**Background**

Surgeons often need the eyes of a colleague in another town. A firm that rents remote-assistance equipment to hospitals wants a telepresence surgical camera cart: a hand-pushed cart with a large monitor and a remotely aimed camera on a mast, and a second such camera on a boom that theatre staff place by hand. The carts move between hospitals, are knocked, splashed and wiped with disinfectant daily, and are repaired on site. We need 200 a year.

**Goals**

- The boom camera looks straight down at points up to 0.8 m ahead of the wheels, with 450 mm of height adjustment.
- At full reach the boom swings with at most 25 N. It stays where it is left on a 5° floor, with 0.2 kg of sterile sleeve and drape on its grip.
- Both cameras pan 150° each way at 100°/s, and tilt from 25° up to straight down at 90°/s.
- One technician with hand tools reaches fuses, supplies and computer.
- Factory cost is at most €9,000, with €80,000 for tooling.

**Constraints**

- The wheels, however they turn, stay within 0.8 x 0.9 m. With the boom folded, the cart passes a door 1.2 m wide and 2.1 m high.
- Mass: 100 kg.
- IEC 60601-1: it stands on a 10° slope and takes a 150 N push at 1.5 m, wherever the boom is.
- The grip takes 100 N in any direction, also at the ends of travel. The push handle, and whatever stows the mains cord, take a 300 N pull.
- Supply: 230 V, 360 W.
- Given units: 32 inch monitor, 758 x 465 mm, 24 V, VESA 200 x 100; 12 inch tablet; 30x zoom camera blocks; sterile sleeves for a round end 25 mm across and 73 mm long, with a shoulder over 30 mm.
- The maker has machining, sheet-metal, welding and assembly shops, and regular suppliers of castings, forgings, mouldings, composites, rubber, springs, gears, coatings and electronics.

The designer's answer:

## What a long boom does to a small cart

The camera must hang 0.8 m ahead of the wheels. I put the boom's root 293 mm ahead of the mast's middle, over the forked legs. A 552 mm link, a 596 mm arm and a 162 mm head then reach 1,310 mm from the root.

The boom weighs about 10.4 kg and puts about 88 N m on its root when straight. A 100 N push down on the grip, up to 1.3 m out with the head turned, makes that 218 N m. These two moments size the swivels, the mast and the ballast.

## Choices that shape the cart

| Question | Chosen | Also weighed | Why it loses |
|---|---|---|---|
| Reach | level link plus lifting arm | one arm about 1 m long | the camera could only move on an arc; the cart would have to move to bring it nearer |
| Balance | coil spring | counterweight on a 0.3 m tail | 30 N m needs 10 kg, nearly 2 m up |
| | | gas spring | 15 °C of cooling takes 5% of the force, or 1.5 N m; the lift's drag has only 3.45 - 2.6 = 0.85 N m to spare |
| Footing | rear wheels wide apart, on wings of the deck | more ballast between rear wheels close to the column | it leaves room for feet round the column, but tips at about 101 N and would need some 35 kg more |
| Large covers | thermoformed | injection moulded | large moulds don't fit the tooling budget at 200 a year |

## Swivels that hold without a brake

Each swivel is a 30 mm steel journal in two plain bushes, 24 mm apart at their middles. The worst root moment loads each bush with 218 / 0.024 = 9.1 kN, or 30 MPa on 30 x 10 mm.

Disc springs squeeze the joint between two acetal washers. At the root, 1,520 N x 2 faces x 0.2 x 18.5 mm gives 11 N m. The elbow has 5.5 N m and the head 1.9 N m. On a 5° floor the root needs 88 x sin 5° = 7.7 N m and the elbow 3.3 N m.

A stop ring sits on a square at the journal's end and meets a 6 mm dowel. A 100 N shove at full reach puts 130 N m on it, so 6.0 kN on the dowel, or 167 MPa over 6 x 6 mm. The dowel lies half in the knuckle's wall, so it isn't a free cantilever.

## An arm that floats

Two nested channels form a parallelogram, 520 mm between pivots, so the head stays level. A link from a 28 mm crank loads the spring as the arm goes down. At 10 N/mm and 107 mm of compression the spring gives about 1,080 N, or 30 N m with the arm level.

| Lift | Spring force | Lever | Spring moment | Arm's moment |
|---|---|---|---|---|
| 20° up | 977 N | 28.1 mm | 27.5 N m | 28.3 N m |
| 40° down | 1,247 N | 18.8 mm | 23.4 N m | 23.1 N m |

A bronze pad on the spring's plunger adds about 3.45 N m of drag with the arm level or up, and 2.4 N m fully down, for the remainder and the sleeve. Its three disc springs are 0.5 mm thick and press with 315 N. Springs of 0.4 mm, with 210 N, would give 2.3 and 1.6 N m, less than the 2.6 and 2.1 N m that the arm may need on a 5° floor. A capstan nut resets the balance through a slot in the lower channel.

## Aiming the cameras

Both cameras are the same, which makes 400 sets a year and earns their moulds.

| Axis | Motor and reduction | Needed, estimated | Available |
|---|---|---|---|
| Pan | NEMA 14, 6:1 gears | 0.09 drag + 0.05 to reach speed in 0.1 s = 0.14 N m | 0.3 N m |
| Tilt | NEMA 11, 5:1 belt | 0.07 drag + 0.04 unbalance + 0.02 = 0.13 N m | 0.2 N m |

The pan turns in two 6803 bearings, the tilt in two flanged F6801. Wave washers give the drag that holds both axes with the current off. The tilt's belt fits inside one arm of the yoke. Wires pass through the hollow spindle and the idle trunnion.

## Mast, base and column

The spine is a 100 x 80 x 3 mm steel tube. The boom straight ahead puts 88 + 102 N x 0.293 m = 118 N m on it. That bends its 1.5 m by 0.0008 rad, which lowers the camera by about 1.2 mm.

The deck is 15 mm steel, with a wing at each side for the rear wheel. When the cart is about to tip, one rear wheel carries up to 790 N, 0.21 m out from the wing's root: 166 N m, or 41 MPa over 107 x 15 mm. The wings weigh 4 kg and save some 35 kg of ballast. One 7.7 kg plate hangs under the deck, and a 50 mm square bar of 5.1 kg stiffens each leg. All of this weight lies below 205 mm.

The cord rail is screwed to a 5 mm steel plate inside the rear cover. A 300 N pull straight back on one end bends the plate with 27.6 N m, or 150 MPa at its screw hole, where S235 yields at 235.

## What each piece is made of

| Pieces | Material | Process, and what it asks |
|---|---|---|
| Deck, spine, beam, shelf, ballast | steel S235 | laser-cut plate, sawn tube and bar; the frame is welded |
| Base shell, shroud, mast covers | ABS V0 | thermoformed from 3 mm sheet; draft, round edges, routed openings |
| Camera shells, audio bar, tablet case | PC-ABS V0 | injection moulded; thin walls and draft |
| Column panels, camera plates | aluminium 5052 | punched or laser-cut, then rolled or bent |
| Link tube, arm channels | aluminium 6063 | sawn tube, extruded channels |
| Knuckles, end blocks | aluminium 6061 | milled and bored |
| Journals, plunger | stainless steel 420 | turned |
| Stop rings | wear steel 450 HB | laser-cut |
| Pan wheel and pinion | acetal, brass | turned and hobbed |
| Push handle | aluminium 6063 | flat bar, bent soft and then aged |

Monitor, tablet, computer, zoom blocks, supplies, motors, bearings, castors and wheels are bought.

## Power and leads

Mains passes a fused, switched inlet and a 400 VA isolation transformer low in the column. It feeds a 200 W supply at 24 V and a 100 W supply at 12 V. Loads are 7.7 A x 24 V + 5.55 A x 12 V = 251 W. The supplies' plugs fit no outlet on the distribution board.

Mast and boom carry 24 V at most. The boom's two leads run outside its swivels, with slack at each and plugs at both ends, so a torn lead is changed without opening a joint.

## Building and repairing it

1. Weld the frame; fit ballast, base shell, wheels and spine.
2. Fit the supply tray, transformer, shroud, computer tray and wiring, then the rear cover and front panel.
3. Fit the mast camera, mast covers and monitor, then the handle and tablet.
4. Build the spring arm on the bench; set link, arm and head on their journals; adjust balance and drag.

The front panel comes off with two screws, since forks hold its foot. The supplies and the fuses of the 24 V and 12 V loads lie behind it; the mains fuses are in the inlet at the back. The computer's plugs are drawn from behind, with the rear cover off; it then comes down and out through the front opening on its tray, after four screws.

## Check against the brief

| Target | Verdict |
|---|---|
| 0.8 m ahead of the wheels | met: 0.81 m with the arm lowest, 0.93 m level |
| 450 mm of height | met: 512 mm |
| 25 N to swing | to be tested; an estimated 17 to 22 N m / 1.2 m = 14 to 18 N |
| Stays put on 5° | to be tested: the swivels hold by calculation; with the sleeve on, the lift may need 2.6 N m fully up and 2.1 N m near its lowest, against 1.5 x 2.3 = 3.45 and 1.5 x 1.6 = 2.4 N m plus pivot friction, which makes the arm a little stiffer to lift |
| Pan and tilt range | met: 170° each way, 30° up, 90° down |
| 100 and 90°/s | to be tested |
| Access for service | to be tested |
| €9,000, €80,000 tooling | not costed; served by formed covers, sheet and tube, one camera design and bought units |
| 0.8 x 0.9 m | met: 0.77 x 0.89 m with the castors' sweep |
| Door | met: about 0.97 x 1.96 m, folded with the arm level |
| 100 kg | missed: about 114 kg; without the ballast plate it would be about 107 kg, still too much, and would tip at a lighter push. Can the buyer take the 114 kg? |
| 10° slope | missed: it should tip only at an estimated 17° at worst, but with the castors uphill and the boom turned back it would roll away, since the rear wheels have no brakes |
| 150 N push | to be tested; estimated 166 N sideways and 157 N straight back, each with the boom at its worst |
| 100 N at the grip | to be tested; the bushes hold by calculation, with 30 MPa of the 250 that their kind takes at rest. The stop dowel may press the knuckle's half-open wall with 6.0 kN / (3 x 8 mm) = 250 MPa, too near the 276 at which 6061-T6 yields: its seat must be worked out in detail, or deepened, before release |
| 300 N pull | to be tested; the cord rail's plate holds a pull straight back by calculation |
| 230 V, 360 W | met: 251 W / 0.85 = 295 W |
| Monitor, tablet, zoom blocks, sleeve | met: 25 x 73 mm end, 32 mm shoulder |
| Knocks, splashes and disinfectant | to be tested |

With rear wheels close to the column the tipping line would lie 0.213 m out. The boom at the side moves the centre of mass 0.078 m, so the cart would tip at 0.135 x 1,123 N / 1.5 m = 101 N. Ballast alone would need some 35 kg more. A no-pushing sign and moving the cart with its boom folded don't help when someone leans on it in use, so the rear wheels stand 160 mm further out on each side and 80 mm further back, though feet round the column can meet them there. With the castors turned inward the tipping line lies about 0.30 m out, for (0.30 - 0.078) x 1,123 N / 1.5 m = 166 N. The wheels' outer faces, 0.383 m from the middle, make the outline 0.77 m wide.

For a push straight back the boom is at its worst when turned back past the mast. Its 10.4 kg then lie about 0.50 m behind the mast's middle, and the other 104 kg about 0.157 m ahead of it, which puts the centre of mass (104 x 0.157 - 10.4 x 0.50) / 114.4 = 0.10 m ahead. The rear axles lie 0.114 m behind, for 0.21 x 1,123 N / 1.5 m = 157 N. With the centre of mass 0.70 m up, the same 0.21 m gives 17° on a slope.

Only the castors have brakes, and they stand 0.70 m ahead of the rear wheels. On 10°, with the castors uphill and the boom turned back, they carry (0.21 - 0.70 x tan 10°) / 0.70 = 12% of the load. To hold the cart they would need a friction of tan 10° / 0.12 = 1.4, which no tyre gives. So the rear wheels need brakes too; with all four wheels locked, a friction of 0.18 is enough. The model doesn't have these brakes, and can't be released before it does.

Three more points stay open. There is no stow latch, only drag, so a safe hold on the way is missed: a bump could swing the boom out into someone. The folded boom needs a latch to the mast, at the cost of one more thing to release and wipe. Still to be worked out is a catch that reaches the arm, some 0.12 m above the mast's head, stays clear of the link and the hanging camera as they sweep past, and opens with one hand. The model doesn't have it, and can't be released before it does. A user can steer the folded boom's head into the monitor or mast; it needs a stop or bumpers, which the model lacks and which must be settled before release. The pan gears have 0.19° of play, which shows at full zoom if the camera is touched; does that disturb the buyer's surgeons?

design.py (build123d, millimetres) builds the pieces and their assembly, and ends with product, the parts list, where each made piece names the folder of its shop programs. Its other words: bodies: what moves as one, the first standing still; joins: how the copies of a body hold; joints: a tree, each at 0 in the pose drawn; stops: copies that meet at the end of a range; loops: pins that close a linkage; couples: gears, screws, belts and cables; rolls: how it runs on the floor; springs: their two ends; cables: drawn only; order: each copy with the way it comes from, and how far; show: about six seconds of the product at work; along: threaded on before the wire is fixed; yearly: how many are made in a year; spec: the ratings, loads, sizes and flows of such a product; drives: what moves each axis; tools: tool points with their payload. Part 1 of 5:

FILE: design.py
"""Telepresence surgical camera cart: a monitor and a pan-tilt camera on a mast, and a second camera on a spring-balanced boom."""
import math
from collections import defaultdict
from contextlib import contextmanager
from functools import cache

from build123d import *


# ---------------------------------------------------------------- sizes
# Outlines are lists of corners (u, v) or (u, v, radius), anticlockwise; a HALF is the right half of a symmetric one.
# Base. The pieces of base, column and mast share the cart's origin, on the floor under the mast.
BASE_HALF = [(0, -288, 150), (118, -328, 25), (246, -632, 30), (313, -603, 30), (163, -245, 120), (163, 40, 40), (323, 40, 30), (323, 163, 30)]  # the last three corners make the wing that carries a rear wheel
BASE_TOP, LEG_LOW, SKIRT_LOW, BASE_EDGE = 205, 135, 62, 7
FORMED_WALL, FORMED_DRAFT, SHROUD_DRAFT = 3, 3, 1.5
APRON_RAMP, SKIRT_RAMP = (50, 102), (-120, -210)  # where the rim climbs to the legs: along the crotch, and along y
PLINTH_H, PLINTH_EDGE = 8, 5
PLINTH_ROWS = [(0, 7.5, 26), (1, 7, 17), (2.5, 6.2, 11), (5, 5, 6), (PLINTH_H, 3.5, 3.5)]  # height, and how far it stands out from the column at the sides and in front
WELL_HALF = [(0, -234, 150), (120, -192, 40), (120, 42, 12)]
DECK_T, DECK_INSET = 15, 8
DECK_TOP = BASE_TOP - FORMED_WALL
DECK_LOW = DECK_TOP - DECK_T
CASTOR_X, CASTOR_Y, CASTOR_H, CASTOR_D, CASTOR_W, TRAIL = 260, -585, 136, 110, 32, 36
CASTOR_TURNS = {"left": -38, "right": 15}
AXLE_Y, WHEEL_D, WHEEL_W, WHEEL_X, WHEEL_HUB = 114, 200, 30, 353, 24  # set wide and far back, so that a push of 150 N doesn't tip the cart
HANGER_X, HANGER_T = 304, 10
RIB, RIB_L, RIB_START = 50, 260, 70  # a square bar under each leg, and its way from the leg's tip
BALLAST_HALF, BALLAST_T, BALLASTS = [(42, -242, 15), (104, -137, 15), (104, 28, 15)], 20, 1
BELLY_HALF, BELLY_LOW, BELLY_FLANGE = [(47, -251, 25), (113, -139, 25), (113, 37, 25)], 68, (136, -276, 60)

# Column
COLUMN_HALF_W, COLUMN_BACK, SEAM_Y, COLUMN_TOP, PANEL_TOP, SKIN_T = 148, 64.5, -122, 1080, 734, 1.5
NOSE, CHEEK, BACK_R = (0, -258, 250), (COLUMN_HALF_W, -205, 78), 14
COLUMN_LOW, SEAM = BASE_TOP + PLINTH_H, 0.3
PANEL_LOW = COLUMN_LOW + SEAM
VENT_PITCH, VENT_COLUMNS, VENT_ROWS, VENT_LOW, VENT_SIZES = 7.5, 20, 54, 268, (2.5, 3.5, 4.5, 5.5, 6.5)
LOCK_X, LOCK_Z = 90, 706
SHROUD_ROWS = [(700, -242.5), (735, -242.5), (770, -249), (805, -266), (840, -290), (875, -305), (910, -298), (945, -271), (980, -237), (1015, -202), (1050, -176), (1080, -168), (1115, -166)]  # height, front
SHROUD_FLAT, WINDOW_R, WINDOW_GAP, WINDOW_SEAL_LAP = -150, 10, 5, 7  # the window round the console's stalk, and its seal
TONGUE_H, TONGUE_GLUED, TONGUE_LAP, TONGUE_NOSE, TONGUE_KINK = 60, 20, 8, 12, 8  # tongues across the seams of the column's skins
WING_TONGUES, PANEL_TONGUES = (275, 480, 685), (380, 580)
SPINE_W, SPINE_D, SPINE_WALL, TUBE_R, SPINE_FRONT, FOOT_T, FOOT = 100, 80, 3, 6, -47, 10, (92, -84, 38)
SPINE_BACK = SPINE_FRONT + SPINE_D
TRAY_T, SUPPLY_TRAY, UPPER_TRAY_Z, CAP_T = 2, (140, 250, 680), 737, 2
TRANSFORMER_Y, TRANSFORMER_D, TRANSFORMER_H = -153, 130, 68
FAN_X, FAN_Z, FAN_HOLES, SOCKETS_X, SOCKETS_Z = 92, 900, 71.5, 92, 430
RAIL_X, RAIL_Z, RAIL_D, RAIL_OUT, RAIL_R = 122, 1055, 16, 58, 32
BOSS_D, RAIL_PLATE_T, PANEL_T, SHEET_STUD_D = 14, 5, 3, 4

# Monitor, audio bar, tablet and handle
MONITOR_W, MONITOR_H, MONITOR_R, MONITOR_Y, MONITOR_Z, MONITOR_RIM, MONITOR_DEEP = 758, 465, 28, -150, 1319, 22, 58
SCREEN_W, SCREEN_H = 698, 393
VESA_W, VESA_H = 200, 100  # VESA 200 x 100, M4
BAR_W, BAR_H, BAR_Z, BAR_FRONT, BAR_BACK, SPEAKER_X = 216, 50, 1577, -149, -98.5, 72
TABLET_AT, TABLET_LEAN, CASE_W, CASE_H, CASE_R, CASE_T, BEZEL_T = (0, -315, 1016), 46, 262, 330, 11, 17, 3
TABLET_W, TABLET_H, TABLET_T, VIEW_W, VIEW_H, FOAM_T = 184, 282, 8, 162, 258, 5
CONSOLE_W, CONSOLE_T, PAD_H, PAD_T, PAD_Y, STALK_W, STALK_H = 120, 4, 84, 8, -15, 80, 60
HANDLE_WAY = [(0, -356, 893), (152, -356, 893), (398, -552, 1064), (140, -205, 1069), (24, -205, 1069)]  # corners of the right half
HANDLE_RADII, HANDLE_W, HANDLE_T, HANDLE_EDGE, HANDLE_BOLT_X = (60, 54, 60), 32, 14, 5, 42

# Mast
MAST_HALF_W, MAST_TOP, MAST_BACK, HOOD_FRONT, HEAD_LOW, HEAD_R, MAST_EDGE = 71, 1730, 37, -461, 1665, 42, 7
HUMP = [(-150, 1730, 40), (-205, 1742, 40), (-238, 1742, 25), (-262, 1730, 25)]
SHELF_Z, SHELF_T, SHELF, BEAM_W, BEAM_H, BEAM_FRONT = 1708, 10, (60, -452, -190), 90, 40, -300
MAST_CAMERA_Y, BLOCK, BLOCK_L = -382, 15, 20
BOOM_SOCKETS_Y = {"Panel socket": -200, "Supply socket": -160}  # the boom's leads plug in on the left of the mast's head

ROOT_Y, LINK_ANGLE, ARM_ANGLE, HEAD_ANGLE = -300, -39, -133, 11
LINK_Z, LINK_L, LINK_W, LINK_H, LINK_WALL, LINK_TAIL = 1782, 552, 50, 55, 3, 78
KNUCKLE_NECK, PLUG_L, PLUG_PLAY, LEAD_IN = 35, 15, 0.15, 1
JOURNAL_D, POST_BORE, BUSH_D, BUSH_L, SEAT_L, CHAMBER_D, WASHER_T = 30, 18, 34, 10, 34, 43, 2
CATCH_Z, KNUCKLE_CAP_T = 17, 3  # the head's catch screw, above the face where the journal enters
ROOT_SWING, ELBOW_SWING, HEAD_SWING = 150, 145, 90  # the elbow stops before the lowered arm can close on the link
RING_T, DOWEL_D, DOWEL_L, CUT_PLAY = 6, 6, 40, 0.2  # stop ring and the dowel that it meets
SQUARE_W, SQUARE_ODD, SQUARE_PLAY = 24, 11, 0.1  # the square on a journal; one flat lies nearer the axis, so that the ring fits one way only
DISCS, DISCS_IN_STACK = {"A20": (20, 10.2, 1.1), "B20": (20, 10.2, 0.8), "C20": (20, 10.2, 0.5), "8": (8, 3.2, 0.5)}, 3  # outside, bore, thickness; a letter gives the series of DIN 2093
DISC_FREE, DISC_FITTED = {"A20": 1.55, "B20": 1.35, "C20": 1.15, "8": 0.7}, {"A20": 1.21, "B20": 0.94, "C20": 0.66, "8": 0.57}  # heights; they press with 1520, 748, 254 and 315 N
ELBOW_COLLAR, HEAD_COLLAR, COLLAR_D, SPIGOT_D, SPIGOT_L = 32, 4, 44, 28, 35
ARM_Z = LINK_Z + LINK_H + WASHER_T + ELBOW_COLLAR
ARM_H, BLOCK_W, BLOCK_NOSE, BLOCK_SEAM, CLEVIS_W, CLEVIS_X, CHEEK_T = 88, 58, 54, 28, 47.7, 21, 1
PIVOT_X, BAR_L, BAR_END, PIVOT_SPAN, PIN_D = 38, 520, 16, 56, 8
ARM_L = BAR_L + 2 * PIVOT_X
UPPER_W, UPPER_WALL, UPPER_SIDE, UPPER_R, LOWER_W, LOWER_WALL, LOWER_SIDE, LOWER_R = 46, 2, 26, 5, 38, 2.5, 36, 2  # the channels pass each other with 2 to spare on each side
SPOT_D, SPOT_DEPTH, CLEVIS_PLAY = 20, 0.3, 0.3  # the bars are faced to width under the flanges of their bushes
LIFT_UP, LIFT_DOWN = 20, 40
CRANK, TIE_L, SPRING_RISE, PLUNGER_D, FORK_D, PLUNGER_EYE = 28, 120, 4, 14, 22, 10
GUIDE_X, GUIDE_L, GUIDE_SPIGOT, GUIDE_W, GUIDE_H, GUIDE_DRAG_X, DRAG_PAD_T, DRAG_SCREW_L = 145, 55, 10, 30, 35, 180, 2.5, 8
SPRING_D, SPRING_WIRE, SPRING_COILS, SPRING_FITTED, SPRING_FREE = 28, 4.75, 41, 255, 362
LINER_D, LINER_BORE, LINER_L = 32, 29, 280  # the tube round the spring
COVER_W, COVER_T, COVER_GAP, COVER_SCREWS = 54, 2, 10, [(168, -8), (368, -8)]
COVER_SIDE = [(91, -40), (81, -14, 8), (88, 1, 12), (145, 15, 200), (235, 22, 400), (330, 22, 300), (410, 12, 100), (456, 1, 8), (445, -40)]
HEAD_Z, HEAD_CAMERA_Y, PLATE_Y, PLATE_T, PLATE_R = 1944, -162, -65, 5, 7.5
PLATE_STEP, PLATE_WAIST, LIP_Z, LIP_L, LIP_ANGLE, LIP_W = 1816, 50, 1796, 36, 60, 64
GRIP_BLOCK, GRIP_Z, GRIP_X, GRIP_LOW, GRIP_D, GRIP_WALL, GRIP_R, TIP_D, TIP_L = (25, 35, 106), 1893, 146, 1711, 30, 1.5, 45, 25, 75
TIP_BEAD_D, TIP_BEAD_T = 32, 2

# Camera. Its origin lies on the pan axis in the mounting face; the barrel's lies where the two axes cross.
CAMERA_W, CAMERA_D, CAMERA_R, LID_T, FLOOR_Z, COLLAR_Z, COLLAR_R, SHELL_WALL = 142, 160, 10, 3, -36, -45, 69, 2.5
WINDOW_W, WINDOW_H, WINDOW_T, WINDOW_Z = 71, 8, 1.5, -18
PORT_X, PORT_Z = 12, -21.5  # the network and supply sockets in the back wall
YOKE_R, YOKE_TOP, YOKE_GAP, TILT_Z, TRUNNION_HOLE, BEARING_HOLE = 63, -39, 38.5, -128, 13.5, 22
YOKE_FRONT = [(-64, -47), (-27, -60.5, 4), (-27, -129, 45), (-14, -158, 10), (0, -160)]
YOKE_REAR = [(-64, -47), (-27, -60.5, 4), (-27, -159, 4), (0, -160)]
BRIDGE_FRONT, BRIDGE_REAR = [(-64, -46.5), (-12, -76, 6), (0, -76.5)], [(-64, -46.5), (-42, -68, 10), (-22, -76, 10), (0, -76.5)]
BARREL_R, BARREL_NOSE_R, BARREL_FRONT, BARREL_STEP, BARREL_BACK, BARREL_TAIL_R = 37, 34.5, 84, 38, 42, 18
CAMERA_POSES = {"mast": (4, 29), "boom": (2, 40)}  # pan to the right, tilt down
PAN_RANGE, TILT_UP, TILT_DOWN, OVERRUN = 170, 30, 90, 1  # the stops lie an overrun past the working range
STOP_DOWEL_D, STOP_DOWEL_L, STOP_GROOVE_W, PAN_STOP, TILT_STOP = 3, 10, 4, (27, 30), (20, 55)  # each dowel's radius and angle about its axis
HOME_R, FLAG_R, FLAG_T = {"pan": 33, "tilt": 17}, 21, 2  # where each magnet passes its switch, and the disc that carries the tilt's
WAVES, DRAG_RING_T, TILT_RING_T = {"pan": (28, 20.3, 0.3), "tilt": (22, 15.2, 0.25)}, 1, 1.5  # wave washers: outside, bore, thickness; and the rings that they press
WAVE_FREE, WAVE_FITTED = {"pan": 1.81, "tilt": 1.58}, {"pan": 1, "tilt": 0.9}  # heights; they press with 36 and 35 N
TILT_BEARING_BORE, TILT_BEARING_D, TILT_FLANGE_D, TILT_FLANGE_T = 12, 21, 23, 1.1  # flanged ball bearing F6801
SHAFT_D, SHAFT_FLAT, WHEEL_FLAT, PULLEY_BORE, PULLEY_FLAT = 5, 2, 7.2, 8, 3  # seats with one flat, and its way from the axis: motor shafts, pan wheel, tilt pulley
BOND_PLAY, WHEEL_PUSH = 0.03, 0.08  # room for retaining compound, and the acetal pan wheel's interference, which keeps it tight when warm; on the diameter
CHASSIS_Z, CHASSIS_T, HUB_D, HUB_L, SPINDLE_D, PAN_BEARING_Z = -13, 3, 32, 20, 17, (-19, -33)
MODULE, WHEEL_TEETH, PINION_TEETH, GEAR_Z, GEAR_T = 0.8, 96, 16, -12, 5
WHEEL_BACKLASH, PINION_BACKLASH = 0.1, 0.03  # taken off each tooth; the acetal wheel needs room to grow when warm
PAN_MOTOR_Y = -MODULE * (WHEEL_TEETH + PINION_TEETH) / 2
FRAME_Z, FRAME_T, LEG_X, LEG_W, FRAME_TAB_Y, FRAME_TAB_Z = -38, 3, 41.5, 34, 36, -48.5
BELT_PITCH, BELT_W, PULLEY_W, SMALL_TEETH, LARGE_TEETH, BELT_SPAN = 2, 6, 7, 14, 70, 69.7
TILT_MOTOR_Z = TILT_Z + BELT_SPAN
CRADLE_X, CRADLE_Y, CRADLE_T, CRADLE_H, ZOOM_FRONT, LENS_SCREW_R = 28, 28, 2, 22, -74, 27.5
BOARD_W, BOARD_D, BOARD_Y, BOARD_GAP, BOARD_T, POWER_BOARD = 96, 46, 50, 12, 1.6, (90, 60)

PITCH = {2.5: 0.45, 3: 0.5, 4: 0.7, 5: 0.8, 6: 1, 8: 1.25, 10: 1.5, 12: 1.75}
TAP_DRILL = {2.5: 2.05, 3: 2.5, 4: 3.3, 5: 4.2, 6: 5, 8: 6.8, 10: 8.5, 12: 10.2}
CLEARANCE = {2.5: 2.9, 3: 3.4, 4: 4.5, 5: 5.5, 6: 6.6, 8: 9, 10: 11}
SUNK_HEAD = 2.24  # ISO 10642, times the thread
CLINCH = {3: (4.2, 6.3, 1.5), 4: (5.4, 7.9, 2), 5: (6.4, 8.7, 2)}  # self-clinching nuts: hole, body, height
RIVET_NUTS = {5: (7, 7.9, 10.4, 5.5), 6: (9, 9.9, 11.8, 6.5)}  # hole, head, length as set, thread
CLIP_WALL, CLIP_EAR = 1.2, 8  # nylon P-clips: the strap, and the way from the lead's side to the screw
TERMINAL_T, TOOTHED_T, NUT_H = 0.8, 0.5, 3.2  # ring terminal, toothed washer and plain nut, M4
LARGE_WASHER_T = 2.5  # ISO 7093, M10
UP, DOWN, RIGHT, LEFT, BACK, FRONT = (0, 0, 1), (0, 0, -1), (1, 0, 0), (-1, 0, 0), (0, 1, 0), (0, -1, 0)
SIDES = (-1, 1)
WHITE, DARK, BLACK = "#f1f2f4", "#343c46", "#141518"
ON_BASE = (Align.CENTER, Align.CENTER, Align.MIN)


# ---------------------------------------------------------------- drawing aids
def sin(angle):
    return math.sin(math.radians(angle))


def cos(angle):
    return math.cos(math.radians(angle))


def tan(angle):
    return math.tan(math.radians(angle))


def whole(half):
    """A symmetric outline from its right half."""
    return [*half, *[(-p[0], *p[1:]) for p in half[::-1] if p[0]]]


def oblong(x0, x1, y0, y1, r=0):
    return [(x0, y0, r), (x1, y0, r), (x1, y1, r), (x0, y1, r)]


def square(x, y):
    return [(i * x, j * y) for i in SIDES for j in SIDES]


def round_about(r, angles):
    return [(r * cos(a), r * sin(a)) for a in angles]


def corner(points, k, closed=True):
    """A corner, its radius, the directions into and out of it, and its turn to the left in degrees."""
    p = Vector(*points[k][:2])
    into = (p - Vector(*points[k - 1][:2])).normalized() if closed or k else None
    out = (Vector(*points[(k + 1) % len(points)][:2]) - p).normalized() if closed or k < len(points) - 1 else into
    into = out if into is None else into
    return p, points[k][2] if len(points[k]) > 2 else 0, into, out, math.degrees(math.atan2(into.cross(out).Z, into.dot(out)))


def inset(points, by, closed=True):
    """The outline moved inward (to its left); the radii follow."""
    moved = []
    for k in range(len(points)):
        p, r, into, out, turn = corner(points, k, closed)
        q = p + Vector(0, 0, 1).cross(into + out).normalized() * (by / cos(turn / 2))
        moved.append((q.X, q.Y, r and max(r - by * math.copysign(1, turn), 0.5)))
    return moved


def rounded(points, closed=True):
    """The lines and arcs of an outline."""
    ends, edges = [], []
    for k in range(len(points)):
        p, r, into, out, turn = corner(points, k, closed)
        back = r * tan(abs(turn) / 2)
        ends.append((p - into * back, p + out * back, into))
    for k, (a, b, into) in enumerate(ends):
        if (b - a).length > 1e-6:
            edges.append(Edge.make_tangent_arc(a, into, b))
        if (closed or k < len(ends) - 1) and ((onward := ends[(k + 1) % len(ends)][0]) - b).length > 1e-6:
            edges.append(Edge.make_line(b, onward))
    return Wire(edges)


def outline(points, plane=Plane.XY):
    with BuildSketch(plane) as sketch:
        add(Face(rounded(points)))
    return sketch.sketch


def bent(points, t):
    """The section of a sheet that lies to the left of a line; the radii given are inside radii."""
    face = [(p.X, p.Y, r and r + t * (turn > 0)) for p, r, _, _, turn in (corner(points, k, False) for k in range(len(points)))]
    return face + inset(face, t, False)[::-1]


def slab(points, plane, start, end, mode=Mode.ADD, taper=0):
    """Extrudes an outline from one offset of a plane to another."""
    extrude(outline(points, plane.offset(start)), abs(end - start), dir=plane.z_dir * math.copysign(1, end - start), taper=taper, mode=mode)


def spun(points, about="z", mode=Mode.ADD):
    """Revolves a section of (radius, place along the axis) about z or y."""
    plane, axis = {"z": (Plane.XZ, Axis.Z), "y": (Plane.XY, Axis.Y)}[about]
    revolve(outline(points, plane), axis, mode=mode)


def pegs(spots, along, d, length, mode=Mode.ADD, draft=0):
    with Locations(*[Plane(p, z_dir=along) for p in spots]):
        if draft:
            Cone(d / 2, d / 2 - length * tan(draft), length, align=ON_BASE, mode=mode)
        else:
            Cylinder(d / 2, length, align=ON_BASE, mode=mode)


def at_z(spots, z):
    return [(x, y, z) for x, y in spots]


def at_y(spots, y):
    return [(x, y, z) for x, z in spots]


ACROSS = Plane.XZ  # u = x, v = z; its offsets count toward the front, -y
CUT, KEEP = Mode.SUBTRACT, Mode.INTERSECT


def drilled(spots, along, d, depth, blind=False, **work):
    """Rows of a hole table. depth: of the full diameter, or of the metal that a through hole passes."""
    return [dict(at=tuple(p), along=tuple(along), d=d, depth=depth, blind=blind, **work) for p in spots]


def tapped(m, spots, along, depth, blind=False):
    return drilled(spots, along, TAP_DRILL[m], depth + 3 * PITCH[m] * blind, blind, tap=m, tap_depth=depth)


def reamed(d, spots, along, depth):
    return drilled(spots, along, round(d - 0.2, 1), depth, ream=d)


def sunk(m, spots, along, depth):
    return drilled(spots, along, CLEARANCE[m], depth, countersink=round(SUNK_HEAD * m + 0.1, 1))


def for_clinch_nuts(m, spots, along, depth):
    return drilled(spots, along, CLINCH[m][0], depth)


def for_rivet_nuts(m, spots, along, depth):
    """Countersunk, so that the head lies flush."""
    return drilled(spots, along, RIVET_NUTS[m][0], depth, countersink=RIVET_NUTS[m][1])


def drill(table):
    """Cuts the holes of a table; threads stand at their major diameter."""
    tools = []
    for h in table:
        r, where = h.get("ream", h["d"]) / 2, Plane(h["at"], z_dir=h["along"])
        mouth = h.get("tap", 2 * r) / 2
        section = [(0, -1), (mouth, -1)]
        if wide := h.get("countersink", 0) / 2:
            section = [(0, -1), (wide, -1), (wide, 0), (mouth, wide - mouth)]
        if h["blind"]:
            section += [(mouth, h["tap_depth"]), (r, h["tap_depth"])] if "tap" in h else []
            section += [(r, h["depth"]), (0, h["depth"] + r / tan(59))]
        else:
            section += [(mouth, h["depth"] + 0.5), (0, h["depth"] + 0.5)]
        tools.append(where.location * Solid.revolve(Face(Wire.make_polygon([(x, 0, z) for x, z in section])), 360, Axis.Z))
    add(tools, mode=CUT)


def facing(at, z, x=None):
    return Plane(at, x_dir=x, z_dir=z).location


def clip_screw(d, place, height=0):
    """The screw of a P-clip, whose origin lies under its lead; the ear points to +x."""
    return (place * Pos(d / 2 + CLIP_EAR, 0, height)).position


def turn(shape):
    """Revolves a turned piece: outside and inside are (diameter, z) with z rising, grooves (diameter, from, to)."""
    outside, inside = shape["outside"], shape.get("inside") or [(0, shape["outside"][0][1]), (0, shape["outside"][-1][1])]
    spun([(p[0] / 2, *p[1:]) for p in outside + inside[::-1]])
    for d, z0, z1 in shape.get("grooves", []):
        spun(oblong(d / 2, d / 2 + 10, z0, z1), mode=CUT)


def steps(*rows, ends=0.5):
    """An outside from (diameter, from, to) rows, with a chamfer at each end; a negative one for a bore."""
    points = [p for d, z0, z1 in rows for p in ((d, z0), (d, z1))]
    (d0, z0), (d1, z1), c = points[0], points[-1], abs(ends)
    return [(d0 - 2 * ends, z0), (d0, z0 + c), *points[1:-1], (d1, z1 - c), (d1 - 2 * ends, z1)]


def involute_gear(teeth, backlash):
    pitch_r = MODULE * teeth / 2
    base, root, tip = pitch_r * cos(20), pitch_r - 1.25 * MODULE, pitch_r + MODULE
    involute = lambda r: math.tan(a := math.acos(min(base / r, 1))) - a
    half = lambda r: math.degrees((math.pi * MODULE / 2 - backlash) / (2 * pitch_r) + involute(pitch_r) - involute(r))
    start, edges = max(base, root), []
    for k in range(teeth):
        at = lambda r, side, k=k: Vector(r, 0).rotate(Axis.Z, 360 * k / teeth + side * half(r))
        for side in SIDES:
            edges.append(Edge.make_three_point_arc(at(start, side), at(pitch_r, side), at(tip, side)))
            if root < base:
                edges.append(Edge.make_line(at(root, side), at(start, side)))
        edges += [Edge.make_line(at(tip, -1), at(tip, 1)), Edge.make_line(at(root, 1), at(root, -1, k + 1))]
    return Face(Wire.combine(edges)[0])


# ---------------------------------------------------------------- base
BASE_PLAN = whole(BASE_HALF)
COLUMN_PLAN = whole([NOSE, CHEEK, (COLUMN_HALF_W, COLUMN_BACK, BACK_R)])
CASTORS = [(s * CASTOR_X, CASTOR_Y) for s in SIDES]
FOOT_BOLTS = [(s * 75, y) for s in SIDES for y in (-66, -22, 22)]
BALLAST_BOLTS = [(s * x, y) for s in SIDES for x, y in ((35, 0), (80, -120))]
SHELL_SCREWS = [(s * 134, y) for s in SIDES for y in (-124, -40)]
HOOK_D, HOOK_H, HOOK_WASHER_T = 8, 2, 1  # a spacer and a washer on each front screw of the shell, under which the front panel hooks
BELLY_SCREWS = [(s * x, y) for s in SIDES for x, y in ((128, -70), (95, -245), (60, 52))]
AXLE_Z, DECK_EARTH, DECK_CLIP = WHEEL_D / 2, (-103, -100), Pos(98, -110, DECK_TOP)
CORD_D, SECONDARY_D, OUTPUT_D = 6, 5, 4  # the leads of the inlet, of the transformer and of the supplies
LEG_TIP, LEG_WAY = (Vector(*BASE_HALF[2][:2]) + Vector(*BASE_HALF[3][:2])) / 2, (Vector(*BASE_HALF[4][:2]) - Vector(*BASE_HALF[3][:2])).normalized()
DECK_HOLES = [*tapped(10, at_z(FOOT_BOLTS + BALLAST_BOLTS, DECK_TOP), DOWN, DECK_T), *tapped(8, [(0, TRANSFORMER_Y, DECK_TOP)], DOWN, DECK_T),
              *tapped(4, at_z(SHELL_SCREWS + BELLY_SCREWS + [DECK_EARTH], DECK_TOP) + [clip_screw(CORD_D, DECK_CLIP)], DOWN, DECK_T)]
BALLAST_HOLES = drilled(at_z(BALLAST_BOLTS, 0), UP, CLEARANCE[10], BALLAST_T)
CASTOR_POST = dict(outside=steps((45, CASTOR_H - DECK_LOW, 0), (20, 0, 12), ends=1))
CASTOR_POST_HOLES = tapped(12, [(0, 0, CASTOR_H - DECK_LOW)], UP, 28, blind=True)
AXLE_COLLAR = WHEEL_X - HANGER_X - HANGER_T
STUB_AXLE = dict(outside=steps((14.97, 0.5 - HANGER_T, 0), (22, 0, AXLE_COLLAR), (14.96, AXLE_COLLAR, AXLE_COLLAR + WHEEL_HUB + 0.2)))
STUB_AXLE_HOLES = [*tapped(8, [(0, 0, 0.5 - HANGER_T)], UP, 20, blind=True), *tapped(6, [(0, 0, AXLE_COLLAR + WHEEL_HUB + 0.2)], DOWN, 14, blind=True)]
HANGER_HOLES = reamed(15, [(0, AXLE_Y, AXLE_Z)], RIGHT, HANGER_T)
BASE_SHELL_HOLES = [*drilled(at_z(SHELL_SCREWS, COLUMN_LOW), DOWN, 5, FORMED_WALL),
                    *[h for s in SIDES for h in drilled([(s * (BASE_HALF[-1][0] + 6), AXLE_Y, AXLE_Z)], (-s, 0, 0), 25, 7)]]
BELLY_HOLES = sunk(4, at_z(BELLY_SCREWS, DECK_LOW - FORMED_WALL), UP, FORMED_WALL)


@cache
def make_deck():
    with BuildPart() as deck:
        slab(inset(BASE_PLAN, DECK_INSET), Plane.XY, DECK_LOW, DECK_TOP)
        pegs(at_z(CASTORS, DECK_LOW), UP, 20.4, DECK_T, CUT)
        drill(DECK_HOLES)
    return deck.part


@cache
def make_castor_post():  # tapped M12 for the castor's stem
    with BuildPart() as post:
        turn(CASTOR_POST)
        drill(CASTOR_POST_HOLES)
    return post.part


@cache
def make_leg_rib():  # stiffens the leg, and its weight steadies the cart with the boom out
    with BuildPart() as rib:
        Box(RIB, RIB, RIB_L, align=ON_BASE)
    return rib.part


@cache
def make_axle_hanger():
    with BuildPart() as hanger:
        slab([(AXLE_Y - 20, AXLE_Z - 20, 18), (AXLE_Y + 22, AXLE_Z - 20, 18), (AXLE_Y + 22, DECK_LOW), (AXLE_Y - 50, DECK_LOW)], Plane.YZ, 0, HANGER_T)
        drill(HANGER_HOLES)
    return hanger.part


@cache
def make_stub_axle():
    with BuildPart() as axle:
        turn(STUB_AXLE)
        drill(STUB_AXLE_HOLES)
    return axle.part


@cache
def make_ballast_plate():
    with BuildPart() as plate:
        slab(whole(BALLAST_HALF), Plane.XY, 0, BALLAST_T)
        drill(BALLAST_HOLES)
    return plate.part


def plinth_section(row, wall):
    """A level section of the blend from the legs up to the column, moved inward by a wall."""
    below, (z, *reach), above = [PLINTH_ROWS[min(max(k, 0), len(PLINTH_ROWS) - 1)] for k in (row - 1, row, row + 1)]
    side, front = [out - wall * math.tan(math.atan2(above[0] - below[0], below[k] - above[k]) / 2) for k, out in enumerate(reach, 1)]
    return outline([(x, y - (front - side) * (y < SEAM_Y), r) for x, y, r in inset(COLUMN_PLAN, -side)], Plane.XY.offset(BASE_TOP + z - wall)).face()


@cache
def base_form(wall, low):
    """The forked base with its plinth, a wall's thickness under its skin."""
    with BuildPart() as form:
        slab(inset(BASE_PLAN, wall - (BASE_TOP - low) * tan(FORMED_DRAFT)), Plane.XY, low, BASE_TOP - wall, taper=FORMED_DRAFT)
        fillet(form.edges().group_by(Axis.Z)[-1], BASE_EDGE - wall)
        loft([plinth_section(row, wall) for row in range(len(PLINTH_ROWS))])
        fillet(form.edges().group_by(Axis.Z)[-1], PLINTH_EDGE - wall)
    return form.part


@cache
def make_base_shell():  # the top of the plinth is faced to its wall, since the column's skins stand just over it
    apex, crotch = Vector(*BASE_HALF[0][:2]), Vector(*BASE_HALF[1][:2])
    with BuildPart() as waste:
        slab([(SKIRT_RAMP[0], SKIRT_LOW), (SKIRT_RAMP[1], LEG_LOW), (-700, LEG_LOW), (-700, 0), (SKIRT_RAMP[0], 0)], Plane.YZ, 0, 400)
        apron = Plane(apex, x_dir=crotch - apex, z_dir=(crotch - apex).cross(Vector(UP)))
        slab([(-20, -1), (APRON_RAMP[0], -1), (APRON_RAMP[0], SKIRT_LOW), (APRON_RAMP[1], LEG_LOW), (-20, LEG_LOW)], apron, -20, 30, CUT)
        mirror(about=Plane.YZ)
    with BuildPart() as shell:
        add(base_form(0, SKIRT_LOW))
        add(base_form(FORMED_WALL, SKIRT_LOW - 5), mode=CUT)
        add(waste.part, mode=CUT)
        slab(whole(WELL_HALF), Plane.XY, BASE_TOP + 2, COLUMN_LOW + 1, CUT)
        drill(BASE_SHELL_HOLES)
    return shell.part


@cache
def belly_form(wall):
    root = DECK_LOW - FORMED_WALL + wall
    with BuildPart() as form:
        slab(inset(whole(BELLY_HALF), wall - (root - BELLY_LOW) * tan(FORMED_DRAFT)), Plane.XY, root, BELLY_LOW + wall, taper=FORMED_DRAFT)
        fillet(form.edges().group_by(Axis.Z)[0], 12 - wall)
        slab(oblong(-BELLY_FLANGE[0], *BELLY_FLANGE), Plane.XY, root, root + FORMED_WALL)
        fillet(form.faces().filter_by(Plane.XY).sort_by(Axis.Z)[1].inner_wires()[0].edges(), FORMED_WALL + wall)
    return form.part


@cache
def make_belly_cover():
    with BuildPart() as cover:
        add(belly_form(0))
        add(belly_form(FORMED_WALL), mode=CUT)
        drill(BELLY_HOLES)
    return cover.part


# A medical castor. Its origin lies in the face that seats on the post; the wheel trails toward +y.
CASTOR_AXLE = (0, TRAIL, CASTOR_D / 2 - CASTOR_H)


@cache
def make_castor_stem():
    with BuildPart() as stem:
        spun([(0, -4), (28, -4), (28, 0), (6, 0), (6, 25), (0, 25)])
    return stem.part


@cache
def make_castor_fork():
    _, y, z = CASTOR_AXLE
    with BuildPart() as fork:
        slab([(-29, -4), (-29, -48, 10), (y - 6, z - 20, 12), (y + 26, z + 2, 14), (22, -32, 14), (34, -20), (34, -4)], Plane.YZ, -25, 25)
        slab([(-25, -29, 20), (25, -29, 20), (25, 70), (-25, 70)], Plane.XY, -120, 0, KEEP)
        pegs([(0, 0, -4)], DOWN, 58, 16)
        slab([(20, -19), (62, -17), (84, -22), (86, -17), (63, -11), (20, -9)], Plane.YZ, -17, 17)  # brake pedal
        slab(oblong(-CASTOR_W / 2 - 2, CASTOR_W / 2 + 2, -130, -24, 4), ACROSS, -80, 40, CUT)
        pegs([(-26, y, z)], RIGHT, 8, 52)
    return fork.part


def add_tyre(d, width, depth):
    spun([(d / 2 - depth, -width / 2), (d / 2, -width / 2, 0.75 * depth), (d / 2, width / 2, 0.75 * depth), (d / 2 - depth, width / 2)])


@cache
def make_castor_wheel():
    r, w = CASTOR_D / 2 - 9, CASTOR_W / 2
    with BuildPart() as wheel:
        half = [(4.05, w + 1.8), (12, w + 1.8), (r - 10, w), (r - 9, w - 2), (r - 8, w), (r, w)]
        spun([(x, -z) for x, z in half] + half[::-1])
    return wheel.part


@cache
def make_castor_tyre():
    with BuildPart() as tyre:
        add_tyre(CASTOR_D, CASTOR_W, 9)
    return tyre.part


@cache
def make_rear_wheel():
    r, w = WHEEL_D / 2 - 12, WHEEL_W / 2
    with BuildPart() as wheel:
        spun([(7.5, -w), (r, -w), (r, w), (r - 8, w), (r - 8, w - 3), (r - 10, w - 3), (r - 10, w), (10, w + 1.5), (10, WHEEL_HUB - w), (7.5, WHEEL_HUB - w)])
    return wheel.part


@cache
def make_rear_tyre():
    with BuildPart() as tyre:
        add_tyre(WHEEL_D, WHEEL_W, 12)
    return tyre.part


# ---------------------------------------------------------------- column
TABLET = Pos(TABLET_AT) * Rot(TABLET_LEAN, 0, 0)
PAD_LOW = -CASE_T - CONSOLE_T - PAD_T
STALK_END = (TABLET * Pos(0, PAD_Y, PAD_LOW)).position
SPINE_LOW, BEAM_Z, LINER_Y = DECK_TOP + FOOT_T, SHELF_Z - BEAM_H / 2, SPINE_FRONT - SKIN_T
SUPPLY_TRAY_SCREWS = [(s * 12, z) for s in SIDES for z in (SUPPLY_TRAY[1] + 15, SUPPLY_TRAY[2] - 15)]
UPPER_TRAY_SCREWS = [(s * 22, UPPER_TRAY_Z - 22) for s in SIDES]
CAP_SCREWS = [(s * 30, COLUMN_TOP - 18) for s in SIDES]
MONITOR_SCREWS = [(x, MONITOR_Z + z) for x, z in square(22, 48)]
BAR_SCREWS = [(s * 30, BAR_Z) for s in SIDES]
BACK_SCREWS, RAIL_PLATE_SCREWS = [(s * 30, z) for s in SIDES for z in (260, 650)], [(s * 30, 1030) for s in SIDES]
BACK_INSIDE = COLUMN_BACK - SKIN_T
BOSS_L = BACK_INSIDE - SPINE_BACK
SUPPLY_WAY_Z, NETWORK_WAY_Z, WAY_D, WAY_CLEAR = 545, 630, 25, 30  # cable ways into the spine, and the hole that clears their bush
COMPUTER_WAY = Vector(-SPINE_W / 2, SPINE_FRONT + SPINE_D / 2, 835)  # in the spine's side, so that the computer's plugs stand beside the spine
SPINE_NUTS = {5: SUPPLY_TRAY_SCREWS + UPPER_TRAY_SCREWS + CAP_SCREWS + BAR_SCREWS, 6: MONITOR_SCREWS}
SPINE_HOLES = [*[h for m, spots in SPINE_NUTS.items() for h in for_rivet_nuts(m, at_y(spots, SPINE_FRONT), BACK, SPINE_WALL)],
               *drilled([(0, SPINE_FRONT, z) for z in (SUPPLY_WAY_Z, NETWORK_WAY_Z, round(STALK_END.Z), MONITOR_Z, BAR_Z, BEAM_Z)], BACK, WAY_D, SPINE_WALL),
               *drilled([COMPUTER_WAY], RIGHT, WAY_D, SPINE_WALL)]
LINER_SCREWS = [(s * 25, BEAM_FRONT + 45) for s in SIDES]
BEAM_HOLES = tapped(3, at_z(LINER_SCREWS, SHELF_Z - BEAM_H), UP, SPINE_WALL) + drilled([(-BEAM_W / 2, y, BEAM_Z) for y in BOOM_SOCKETS_Y.values()], RIGHT, WAY_D, SPINE_WALL)
CAMERA_SCREWS = square(40, 45)
POST_SCREWS = round_about(27, (45, 135, 225, 315))
SHELF_HOLES = tapped(6, [(x, ROOT_Y + y, SHELF_Z + SHELF_T) for x, y in POST_SCREWS], DOWN, SHELF_T) + drilled([(x, MAST_CAMERA_Y + y, SHELF_Z + SHELF_T) for x, y in CAMERA_SCREWS], DOWN, 4.5, SHELF_T)
PAD_SCREWS = [(x, PAD_Y + y) for x, y in square(28, 28)]
SHROUD_WINDOW = (STALK_W / 2 + WINDOW_GAP, round(STALK_END.Z - STALK_H / 2) - WINDOW_GAP, round(STALK_END.Z + STALK_H / 2) + WINDOW_GAP + 3)
PAD_HOLES = tapped(6, at_z(PAD_SCREWS, PAD_LOW + PAD_T), DOWN, PAD_T)


def add_tube(plane, w, h, wall, r, start, end):
    slab(oblong(-w / 2, w / 2, -h / 2, h / 2, r), plane, start, end)
    slab(oblong(wall - w / 2, w / 2 - wall, wall - h / 2, h / 2 - wall, r - wall), plane, start, end, CUT)


@cache
def make_spine():
    with BuildPart() as spine:
        add_tube(Plane((0, SPINE_FRONT + SPINE_D / 2, 0)), SPINE_W, SPINE_D, SPINE_WALL, TUBE_R, SPINE_LOW, SHELF_Z)
        drill(SPINE_HOLES)
    return spine.part


def boss_holes(length):
    return tapped(4, [(0, 0, length)], DOWN, 13, blind=True)


def boss(length):
    with BuildPart() as post:
        Cylinder(BOSS_D / 2, length, align=ON_BASE)
        drill(boss_holes(length))
    return post.part


@cache
def make_cover_boss():
    return boss(BOSS_L)


@cache
def make_rail_boss():
    return boss(BOSS_L - RAIL_PLATE_T)


@cache
def make_spine_foot():
    with BuildPart() as foot:
        slab(oblong(-FOOT[0], *FOOT, 10), Plane.XY, DECK_TOP, SPINE_LOW)
        pegs(at_z(FOOT_BOLTS, DECK_TOP), UP, CLEARANCE[10], FOOT_T, CUT)
        pegs([(0, SPINE_FRONT + SPINE_D / 2, DECK_TOP)], UP, 50, FOOT_T, CUT)
    return foot.part


@cache
def make_head_beam():
    with BuildPart() as beam:
        add_tube(ACROSS.shift_origin((0, 0, BEAM_Z)), BEAM_W, BEAM_H, SPINE_WALL, TUBE_R, -SPINE_FRONT, -BEAM_FRONT)
        drill(BEAM_HOLES)
    return beam.part


@cache
def make_camera_shelf():
    with BuildPart() as shelf:
        slab([(-SHELF[0], SHELF[1], 10), (SHELF[0], SHELF[1], 10), (SHELF[0], BEAM_FRONT + 40, 30), (32, SHELF[2], 10), (-32, SHELF[2], 10), (-SHELF[0], BEAM_FRONT + 40, 30)], Plane.XY, SHELF_Z, SHELF_Z + SHELF_T)
        slab(oblong(-26, 26, MAST_CAMERA_Y - 55, MAST_CAMERA_Y + 45, 12), Plane.XY, SHELF_Z, SHELF_Z + SHELF_T, CUT)
        pegs([(0, ROOT_Y, SHELF_Z)], UP, 30.4, SHELF_T, CUT)
        drill(SHELF_HOLES)
    return shelf.part


@cache
def make_console_stalk():
    with BuildPart() as stalk:
        add_tube(ACROSS.shift_origin((0, 0, STALK_END.Z)), STALK_W, STALK_H, SPINE_WALL, TUBE_R, -SPINE_FRONT, STALK_H - STALK_END.Y)
        split(bisect_by=Plane(TABLET).offset(PAD_LOW), keep=Keep.BOTTOM)
    return stalk.part


@cache
def make_console_pad():  # no wider than the stalk, so that the shroud's window passes over it
    with BuildPart() as pad:
        slab(oblong(-STALK_W / 2, STALK_W / 2, PAD_Y - PAD_H / 2, PAD_Y + PAD_H / 2 - 3, 8), Plane.XY, PAD_LOW, PAD_LOW + PAD_T)
        pegs([(0, PAD_Y, PAD_LOW)], UP, 36, PAD_T, CUT)
        drill(PAD_HOLES)
    return pad.part


# Units on the supply tray: middle (x, z), size, and screws about the middle
TRAY_FACE = SPINE_FRONT - TRAY_T
SUPPLY_24 = dict(at=(-80, 425), size=(115, 215, 30), screws=square(25, 75), m=4)
SUPPLY_12 = dict(at=(88, 385), size=(97, 129, 30), screws=[(s * 30, s * 52.5) for s in SIDES], m=3)
SWITCH = dict(at=(-82, 610), size=(100, 76, 26), screws=[(0, s * 44) for s in SIDES])
AMPLIFIER = dict(at=(88, 615), size=(84, 66, 24), screws=[(0, s * 39) for s in SIDES])
POWER = dict(at=(94, 505), screws=square(POWER_BOARD[0] / 2 - 5, POWER_BOARD[1] / 2 - 5))
TRAY_EARTH, TERMINALS_H, TRAY_CLIPS_Z = (-122, 560), 17, 285
# The terminals face down, under their covers. Each lead is held by a clip just under them: mains toward the middle, outputs toward the sides. Supply, x from its middle, diameter
SUPPLY_LEADS = {"24 V mains": (SUPPLY_24, 35, SECONDARY_D), "12 V mains": (SUPPLY_12, -28, SECONDARY_D), "24 V in": (SUPPLY_24, -25, OUTPUT_D), "12 V in": (SUPPLY_12, 28, OUTPUT_D)}
TRAY_CLIPS = [(d, facing((supply["at"][0] + x, TRAY_FACE, TRAY_CLIPS_Z), FRONT, RIGHT if x < 0 else LEFT)) for supply, x, d in SUPPLY_LEADS.values()]


def screws_of(unit):
    return [(unit["at"][0] + x, unit["at"][1] + z) for x, z in unit["screws"]]


TRAY_NUTS = screws_of(SWITCH) + screws_of(AMPLIFIER) + screws_of(POWER)
SUPPLY_TRAY_HOLES = [*for_clinch_nuts(3, at_y(TRAY_NUTS, TRAY_FACE), BACK, TRAY_T), *for_clinch_nuts(4, [clip_screw(*clip) for clip in TRAY_CLIPS], BACK, TRAY_T),
                     *drilled(at_y([TRAY_EARTH], TRAY_FACE), BACK, SHEET_STUD_D, TRAY_T)]
NOSE_ANGLE = math.degrees(math.atan2(CHEEK[1] - NOSE[1], CHEEK[0]))
LOCKS = [Pos(s * LOCK_X, NOSE[1] + LOCK_X * tan(NOSE_ANGLE), LOCK_Z) * Rot(0, 0, s * NOSE_ANGLE) for s in SIDES]  # on the panel's face, y inward
LOCK_GAP = SKIN_T + 0.1
COMPUTER_Y, COMPUTER_SCREWS = -135, square(50, 50)
BLOCK_X = COLUMN_HALF_W - FORMED_WALL - BLOCK / 2 - (SEAM_Y - SHROUD_FLAT) / 2 * tan(SHROUD_DRAFT)
SHROUD_SCREWS = [(s * BLOCK_X, (SEAM_Y + SHROUD_FLAT) / 2) for s in SIDES]
WING_SCREWS = [(s * (COLUMN_HALF_W - SKIN_T - BLOCK / 2), MONITOR_Y + MONITOR_DEEP + 17) for s in SIDES]  # behind the monitor, so that a driver reaches them
SHROUD_BLOCKS = [Pos(x, y) * Rot(0, 0, -math.copysign(SHROUD_DRAFT, x)) for x, y in SHROUD_SCREWS]
UPPER_TRAY_HOLES = [h for lock in LOCKS for h in for_clinch_nuts(5, [(lock * Pos(0, LOCK_GAP, 0)).position], Plane(lock).y_dir, TRAY_T)]


@cache
def make_supply_tray():
    w, low, high = SUPPLY_TRAY
    with BuildPart() as tray:
        slab(bent([(w + TRAY_T, SPINE_FRONT - 20), (w + TRAY_T, SPINE_FRONT, 2), (-w - TRAY_T, SPINE_FRONT, 2), (-w - TRAY_T, SPINE_FRONT - 20)], TRAY_T), Plane.XY, low, high)
        for spots, d in ((SUPPLY_TRAY_SCREWS, 5.5), (screws_of(SUPPLY_24), 4.5), (screws_of(SUPPLY_12), 3.4), ([(0, SUPPLY_WAY_Z), (0, NETWORK_WAY_Z)], WAY_CLEAR)):
            pegs(at_y(spots, TRAY_FACE), BACK, d, TRAY_T, CUT)
        drill(SUPPLY_TRAY_HOLES)
    return tray.part

@cache
def make_upper_tray():  # with the computer on it, it comes down out of the shroud and out through the front panel's opening
    top, low, w, back = UPPER_TRAY_Z, UPPER_TRAY_Z - TRAY_T, COLUMN_HALF_W - FORMED_WALL - 3, SPINE_FRONT - 8
    with BuildPart() as tray:
        slab(whole([(0, NOSE[1] + 14, 250), (w - 16, CHEEK[1] + 10, 30), (w, -160, 30), (w, back, 6)]), Plane.XY, low, top)
        slab(bent([(SPINE_FRONT, top - 34), (SPINE_FRONT, top, 2), (back - 2, top)], TRAY_T), Plane.YZ, -30, 30)
        for lock in LOCKS:  # tabs for the panel's screws
            edge = Plane(lock * Location(Plane.YZ))
            slab(bent([(18, top - LOCK_Z), (LOCK_GAP, top - LOCK_Z, 6), (LOCK_GAP, -9)], TRAY_T), edge, -7, 7)
        pegs(at_y(UPPER_TRAY_SCREWS, TRAY_FACE), BACK, CLEARANCE[5], TRAY_T, CUT)
        pegs([(x, COMPUTER_Y + y, low) for x, y in COMPUTER_SCREWS], UP, CLEARANCE[4], TRAY_T, CUT)
        pegs(at_z(SHROUD_SCREWS, low), UP, CLEARANCE[3], TRAY_T, CUT)
        for s in SIDES:  # air and cables pass here
            slab(oblong(s * 112 - 13, s * 112 + 13, -165, -70, 8), Plane.XY, low, top, CUT)
        drill(UPPER_TRAY_HOLES)
    return tray.part


PANEL_LINE = [(-COLUMN_HALF_W, SEAM_Y - SEAM), (-CHEEK[0], *CHEEK[1:]), NOSE, CHEEK, (COLUMN_HALF_W, SEAM_Y - SEAM)]
PANEL_EARTH = Vector(-COLUMN_HALF_W, -136, 328)  # a flush stud, under the paint


def vents():
    """(way from the panel's middle, height, diameter): a staggered field whose holes shrink toward its rim."""
    return [(i * VENT_PITCH, VENT_LOW + j * VENT_PITCH, VENT_SIZES[min(VENT_COLUMNS - abs(i), j, VENT_ROWS - j, len(VENT_SIZES) - 1)])
            for j in range(VENT_ROWS + 1) for i in range(-VENT_COLUMNS, VENT_COLUMNS + 1) if (i + j) % 2 == 0]


@cache
def make_front_panel():
    middle = rounded(inset(PANEL_LINE, SKIN_T / 2, False), False)
    punches = []
    for way, z, d in vents():
        k = 0.5 + way / middle.length
        inward = Vector(UP).cross(middle.tangent_at(k))
        punches.append(Solid.make_cylinder(d / 2, 4, Plane(middle.position_at(k) + Vector(0, 0, z) - inward * 2, x_dir=UP, z_dir=inward)))
    with BuildPart() as panel:
        slab(PANEL_LINE + inset(PANEL_LINE, SKIN_T, False)[::-1], Plane.XY, PANEL_LOW, PANEL_TOP)
        for lock in LOCKS:
            pegs([(lock * Pos(0, -1, 0)).position], Plane(lock).y_dir, VENT_SIZES[-1], 4, CUT)
        pegs([PANEL_EARTH], RIGHT, SHEET_STUD_D, SKIN_T, CUT)
        add(punches, mode=CUT, clean=False)
    return panel.part


@cache
def make_seam_tongue():  # glued inside one skin, it laps the other; its origin lies in the seam, with the inside toward +y
    nose = (TONGUE_LAP + TONGUE_NOSE * cos(TONGUE_KINK), TONGUE_NOSE * sin(TONGUE_KINK))
    with BuildPart() as tongue:
        slab(bent([(-TONGUE_GLUED, 0), (TONGUE_LAP, 0, SKIN_T), nose], SKIN_T), Plane.XY, -TONGUE_H / 2, TONGUE_H / 2)
    return tongue.part


FOOT_BRACKET_Y, FOOT_BRACKET_L, FOOT_BRACKET_LEG, PRONG_REACH, PRONG_FLARE, PRONG_PLAY = -136, 26, 24, 21, 2, 0.3


@cache
def make_foot_bracket():  # glued inside the front panel's foot; its fork slides under a washer on the plinth. It has a fork at each end, so that it serves both sides
    x, y = SHELL_SCREWS[-2]
    x, y, r = x - COLUMN_HALF_W + SKIN_T, y - FOOT_BRACKET_Y, HOOK_D / 2 + PRONG_PLAY
    half = [(r, y - r, r), (r, PRONG_REACH - 2 * PRONG_FLARE), (r + PRONG_FLARE, PRONG_REACH)]
    with BuildPart() as bracket:
        slab(bent([(-FOOT_BRACKET_LEG, 0), (0, 0, SKIN_T), (0, FOOT_BRACKET_LEG)], SKIN_T), ACROSS, -FOOT_BRACKET_L / 2, FOOT_BRACKET_L / 2)
        slab(oblong(-FOOT_BRACKET_LEG, -2 * SKIN_T - 0.5, -PRONG_REACH, PRONG_REACH), Plane.XY, 0, SKIN_T)
        for s in SIDES:
            slab([(x + s * u, s * v, *radius) for u, v, *radius in whole(half)], Plane.XY, 0, SKIN_T, CUT)
    return bracket.part


FANS = [(s * FAN_X, FAN_Z) for s in SIDES]
FAN_SCREWS = [(x + u, z + v) for x, z in FANS for u, v in square(FAN_HOLES / 2, FAN_HOLES / 2)]
SOCKET_PANEL_SCREWS = [(SOCKETS_X + x, SOCKETS_Z + z) for x, z in square(34, 108)]
INLET_AT, SOCKETS = (SOCKETS_X, SOCKETS_Z - 72), [(SOCKETS_X, SOCKETS_Z + z) for z in (-20, 16, 52, 88)]
INLET_SCREWS = [(INLET_AT[0] + s * 20, INLET_AT[1]) for s in SIDES]
SOCKET_EARS, SOCKET_PLATE_T = [(s * 9.5, s * 12) for s in SIDES], 4  # D-size panel sockets, and their fixing plate
SOCKET_SCREWS = [(x + u, z + v) for x, z in SOCKETS for u, v in SOCKET_EARS]
PANEL_FACE, MAIN_EARTH, COVER_EARTH = COLUMN_BACK + PANEL_T, (SOCKETS_X - 18, SOCKETS_Z - 41), (SOCKETS_X - 52, SOCKETS_Z - 41)
COVER_CLIP = facing((SOCKETS_X, BACK_INSIDE, 285), FRONT, RIGHT)  # holds the inlet's lead
CLIP_STUD = clip_screw(CORD_D, COVER_CLIP, -SKIN_T)
REAR_COVER_HOLES = for_clinch_nuts(3, at_y(SOCKET_PANEL_SCREWS, COLUMN_BACK), FRONT, SKIN_T) + drilled([*at_y([COVER_EARTH], COLUMN_BACK), CLIP_STUD], FRONT, SHEET_STUD_D, SKIN_T)
SOCKET_PANEL_HOLES = tapped(3, at_y(INLET_SCREWS + SOCKET_SCREWS, PANEL_FACE), FRONT, PANEL_T) + drilled(at_y([MAIN_EARTH], PANEL_FACE), FRONT, SHEET_STUD_D, PANEL_T)
RAIL_ENDS = [(s * RAIL_X, RAIL_Z) for s in SIDES]
RAIL_HOLES = tapped(6, at_y(RAIL_ENDS, COLUMN_BACK), BACK, 14, blind=True)


@cache
def make_rear_cover():
    w, r = COLUMN_HALF_W, BACK_R - SKIN_T
    with BuildPart() as cover:
        slab(bent([(w, SEAM_Y), (w, COLUMN_BACK, r), (-w, COLUMN_BACK, r), (-w, SEAM_Y)], SKIN_T), Plane.XY, PANEL_LOW, COLUMN_TOP)
        slab(oblong(-SPINE_W / 2 - 2, SPINE_W / 2 + 2, COLUMN_TOP - 4, COLUMN_TOP), ACROSS, -COLUMN_BACK, -BACK_INSIDE, CUT)
        slab(bent([(COLUMN_BACK, COLUMN_TOP - 6), (COLUMN_BACK, COLUMN_TOP + CAP_T, SKIN_T), (SPINE_BACK + 1, COLUMN_TOP + CAP_T)], SKIN_T), Plane.YZ, -SPINE_W / 2, SPINE_W / 2)
        slots = [oblong(x - half, x + half, z + v - 2.5, z + v + 2.5, 2.5) for x, z in FANS for v, half in ((s * v, half) for s in SIDES for v, half in ((4, 37), (12, 35), (20, 31), (28, 24)))]
        for opening in (*slots, oblong(SOCKETS_X - 27, SOCKETS_X + 27, SOCKETS_Z - 102, SOCKETS_Z + 106, 5)):
            slab(opening, ACROSS, -COLUMN_BACK, -BACK_INSIDE, CUT)
        for spots, m in ((BACK_SCREWS + RAIL_PLATE_SCREWS + FAN_SCREWS, 4), (RAIL_ENDS, 6)):
            pegs(at_y(spots, COLUMN_BACK), FRONT, CLEARANCE[m], SKIN_T, CUT)
        drill(REAR_COVER_HOLES)
    return cover.part


@cache
def make_socket_panel():
    x, z = INLET_AT
    with BuildPart() as panel:
        slab(oblong(SOCKETS_X - 40, SOCKETS_X + 40, SOCKETS_Z - 115, SOCKETS_Z + 115, 6), ACROSS, -COLUMN_BACK, -PANEL_FACE)
        slab(oblong(x - 13.75, x + 13.75, z - 23.75, z + 23.75, 1), ACROSS, -COLUMN_BACK, -PANEL_FACE, CUT)  # for the IEC 60320 C14 inlet
        pegs(at_y(SOCKETS, COLUMN_BACK), BACK, 24, PANEL_T, CUT)
        pegs(at_y(SOCKET_PANEL_SCREWS, COLUMN_BACK), BACK, CLEARANCE[3], PANEL_T, CUT)
        drill(SOCKET_PANEL_HOLES)
    return panel.part


@cache
def make_cord_rail():
    out = COLUMN_BACK + RAIL_OUT - RAIL_D / 2
    way = Pos(0, 0, RAIL_Z) * rounded([(RAIL_X, COLUMN_BACK), (RAIL_X, out, RAIL_R), (-RAIL_X, out, RAIL_R), (-RAIL_X, COLUMN_BACK)], False)
    with BuildPart() as rail:
        with BuildSketch(Plane((RAIL_X, COLUMN_BACK, RAIL_Z), z_dir=BACK)):
            Circle(RAIL_D / 2)
        sweep(path=way)
        drill(RAIL_HOLES)
    return rail.part


@cache
def make_rail_plate():  # takes a pull on the rail to the spine
    with BuildPart() as plate:
        slab(oblong(-RAIL_X - 10, RAIL_X + 10, RAIL_Z - 38, RAIL_Z + 12, 5), ACROSS, -BACK_INSIDE, RAIL_PLATE_T - BACK_INSIDE)
        for spots, m in ((RAIL_PLATE_SCREWS, 5), (RAIL_ENDS, 6)):
            pegs(at_y(spots, BACK_INSIDE), FRONT, CLEARANCE[m], RAIL_PLATE_T, CUT)
    return plate.part


def shroud_section(row, wall, back):
    """A level section: the panel's plan, stretched forward to the row's front and moved inward by a wall."""
    (z0, y0), (z, front), (z1, y1) = SHROUD_ROWS[max(row - 1, 0)], SHROUD_ROWS[row], SHROUD_ROWS[min(row + 1, len(SHROUD_ROWS) - 1)]
    plan = rounded([(-COLUMN_HALF_W, SHROUD_FLAT), *PANEL_LINE[1:-1], (COLUMN_HALF_W, SHROUD_FLAT)], False)
    depth = SHROUD_FLAT - SHROUD_ROWS[0][1]
    stretch, points = (SHROUD_FLAT - front) / depth, []
    for k in range(25):
        p, t = plan.position_at(k / 24), plan.tangent_at(k / 24)
        inward = Vector(UP).cross(Vector(t.X, t.Y * stretch).normalized())
        slope = (y1 - y0) / (z1 - z0) * (SHROUD_FLAT - p.Y) / depth * inward.Y
        points.append(Vector(p.X, SHROUD_FLAT + (p.Y - SHROUD_FLAT) * stretch, z) + inward * wall * math.hypot(1, slope))
    drafted = lambda x, y: Vector(x * (1 - (SEAM_Y - y) * tan(SHROUD_DRAFT) / (COLUMN_HALF_W - wall)), y, z)
    ends, points = [drafted(p.X, back) for p in (points[-1], points[0])], [drafted(p.X, p.Y) for p in points]
    nose = Edge.make_spline(points, [Vector(tan(SHROUD_DRAFT), s) * 15 * stretch for s in SIDES], parameters=list(range(25)), scale=False)
    return Face(Wire([nose, *[Edge.make_line(a, b) for a, b in zip([points[-1], *ends], [*ends, points[0]])]]))


@cache
def shroud_form(wall, back):
    with BuildPart() as form:
        loft([shroud_section(row, wall, back) for row in range(len(SHROUD_ROWS))])
    return form.part
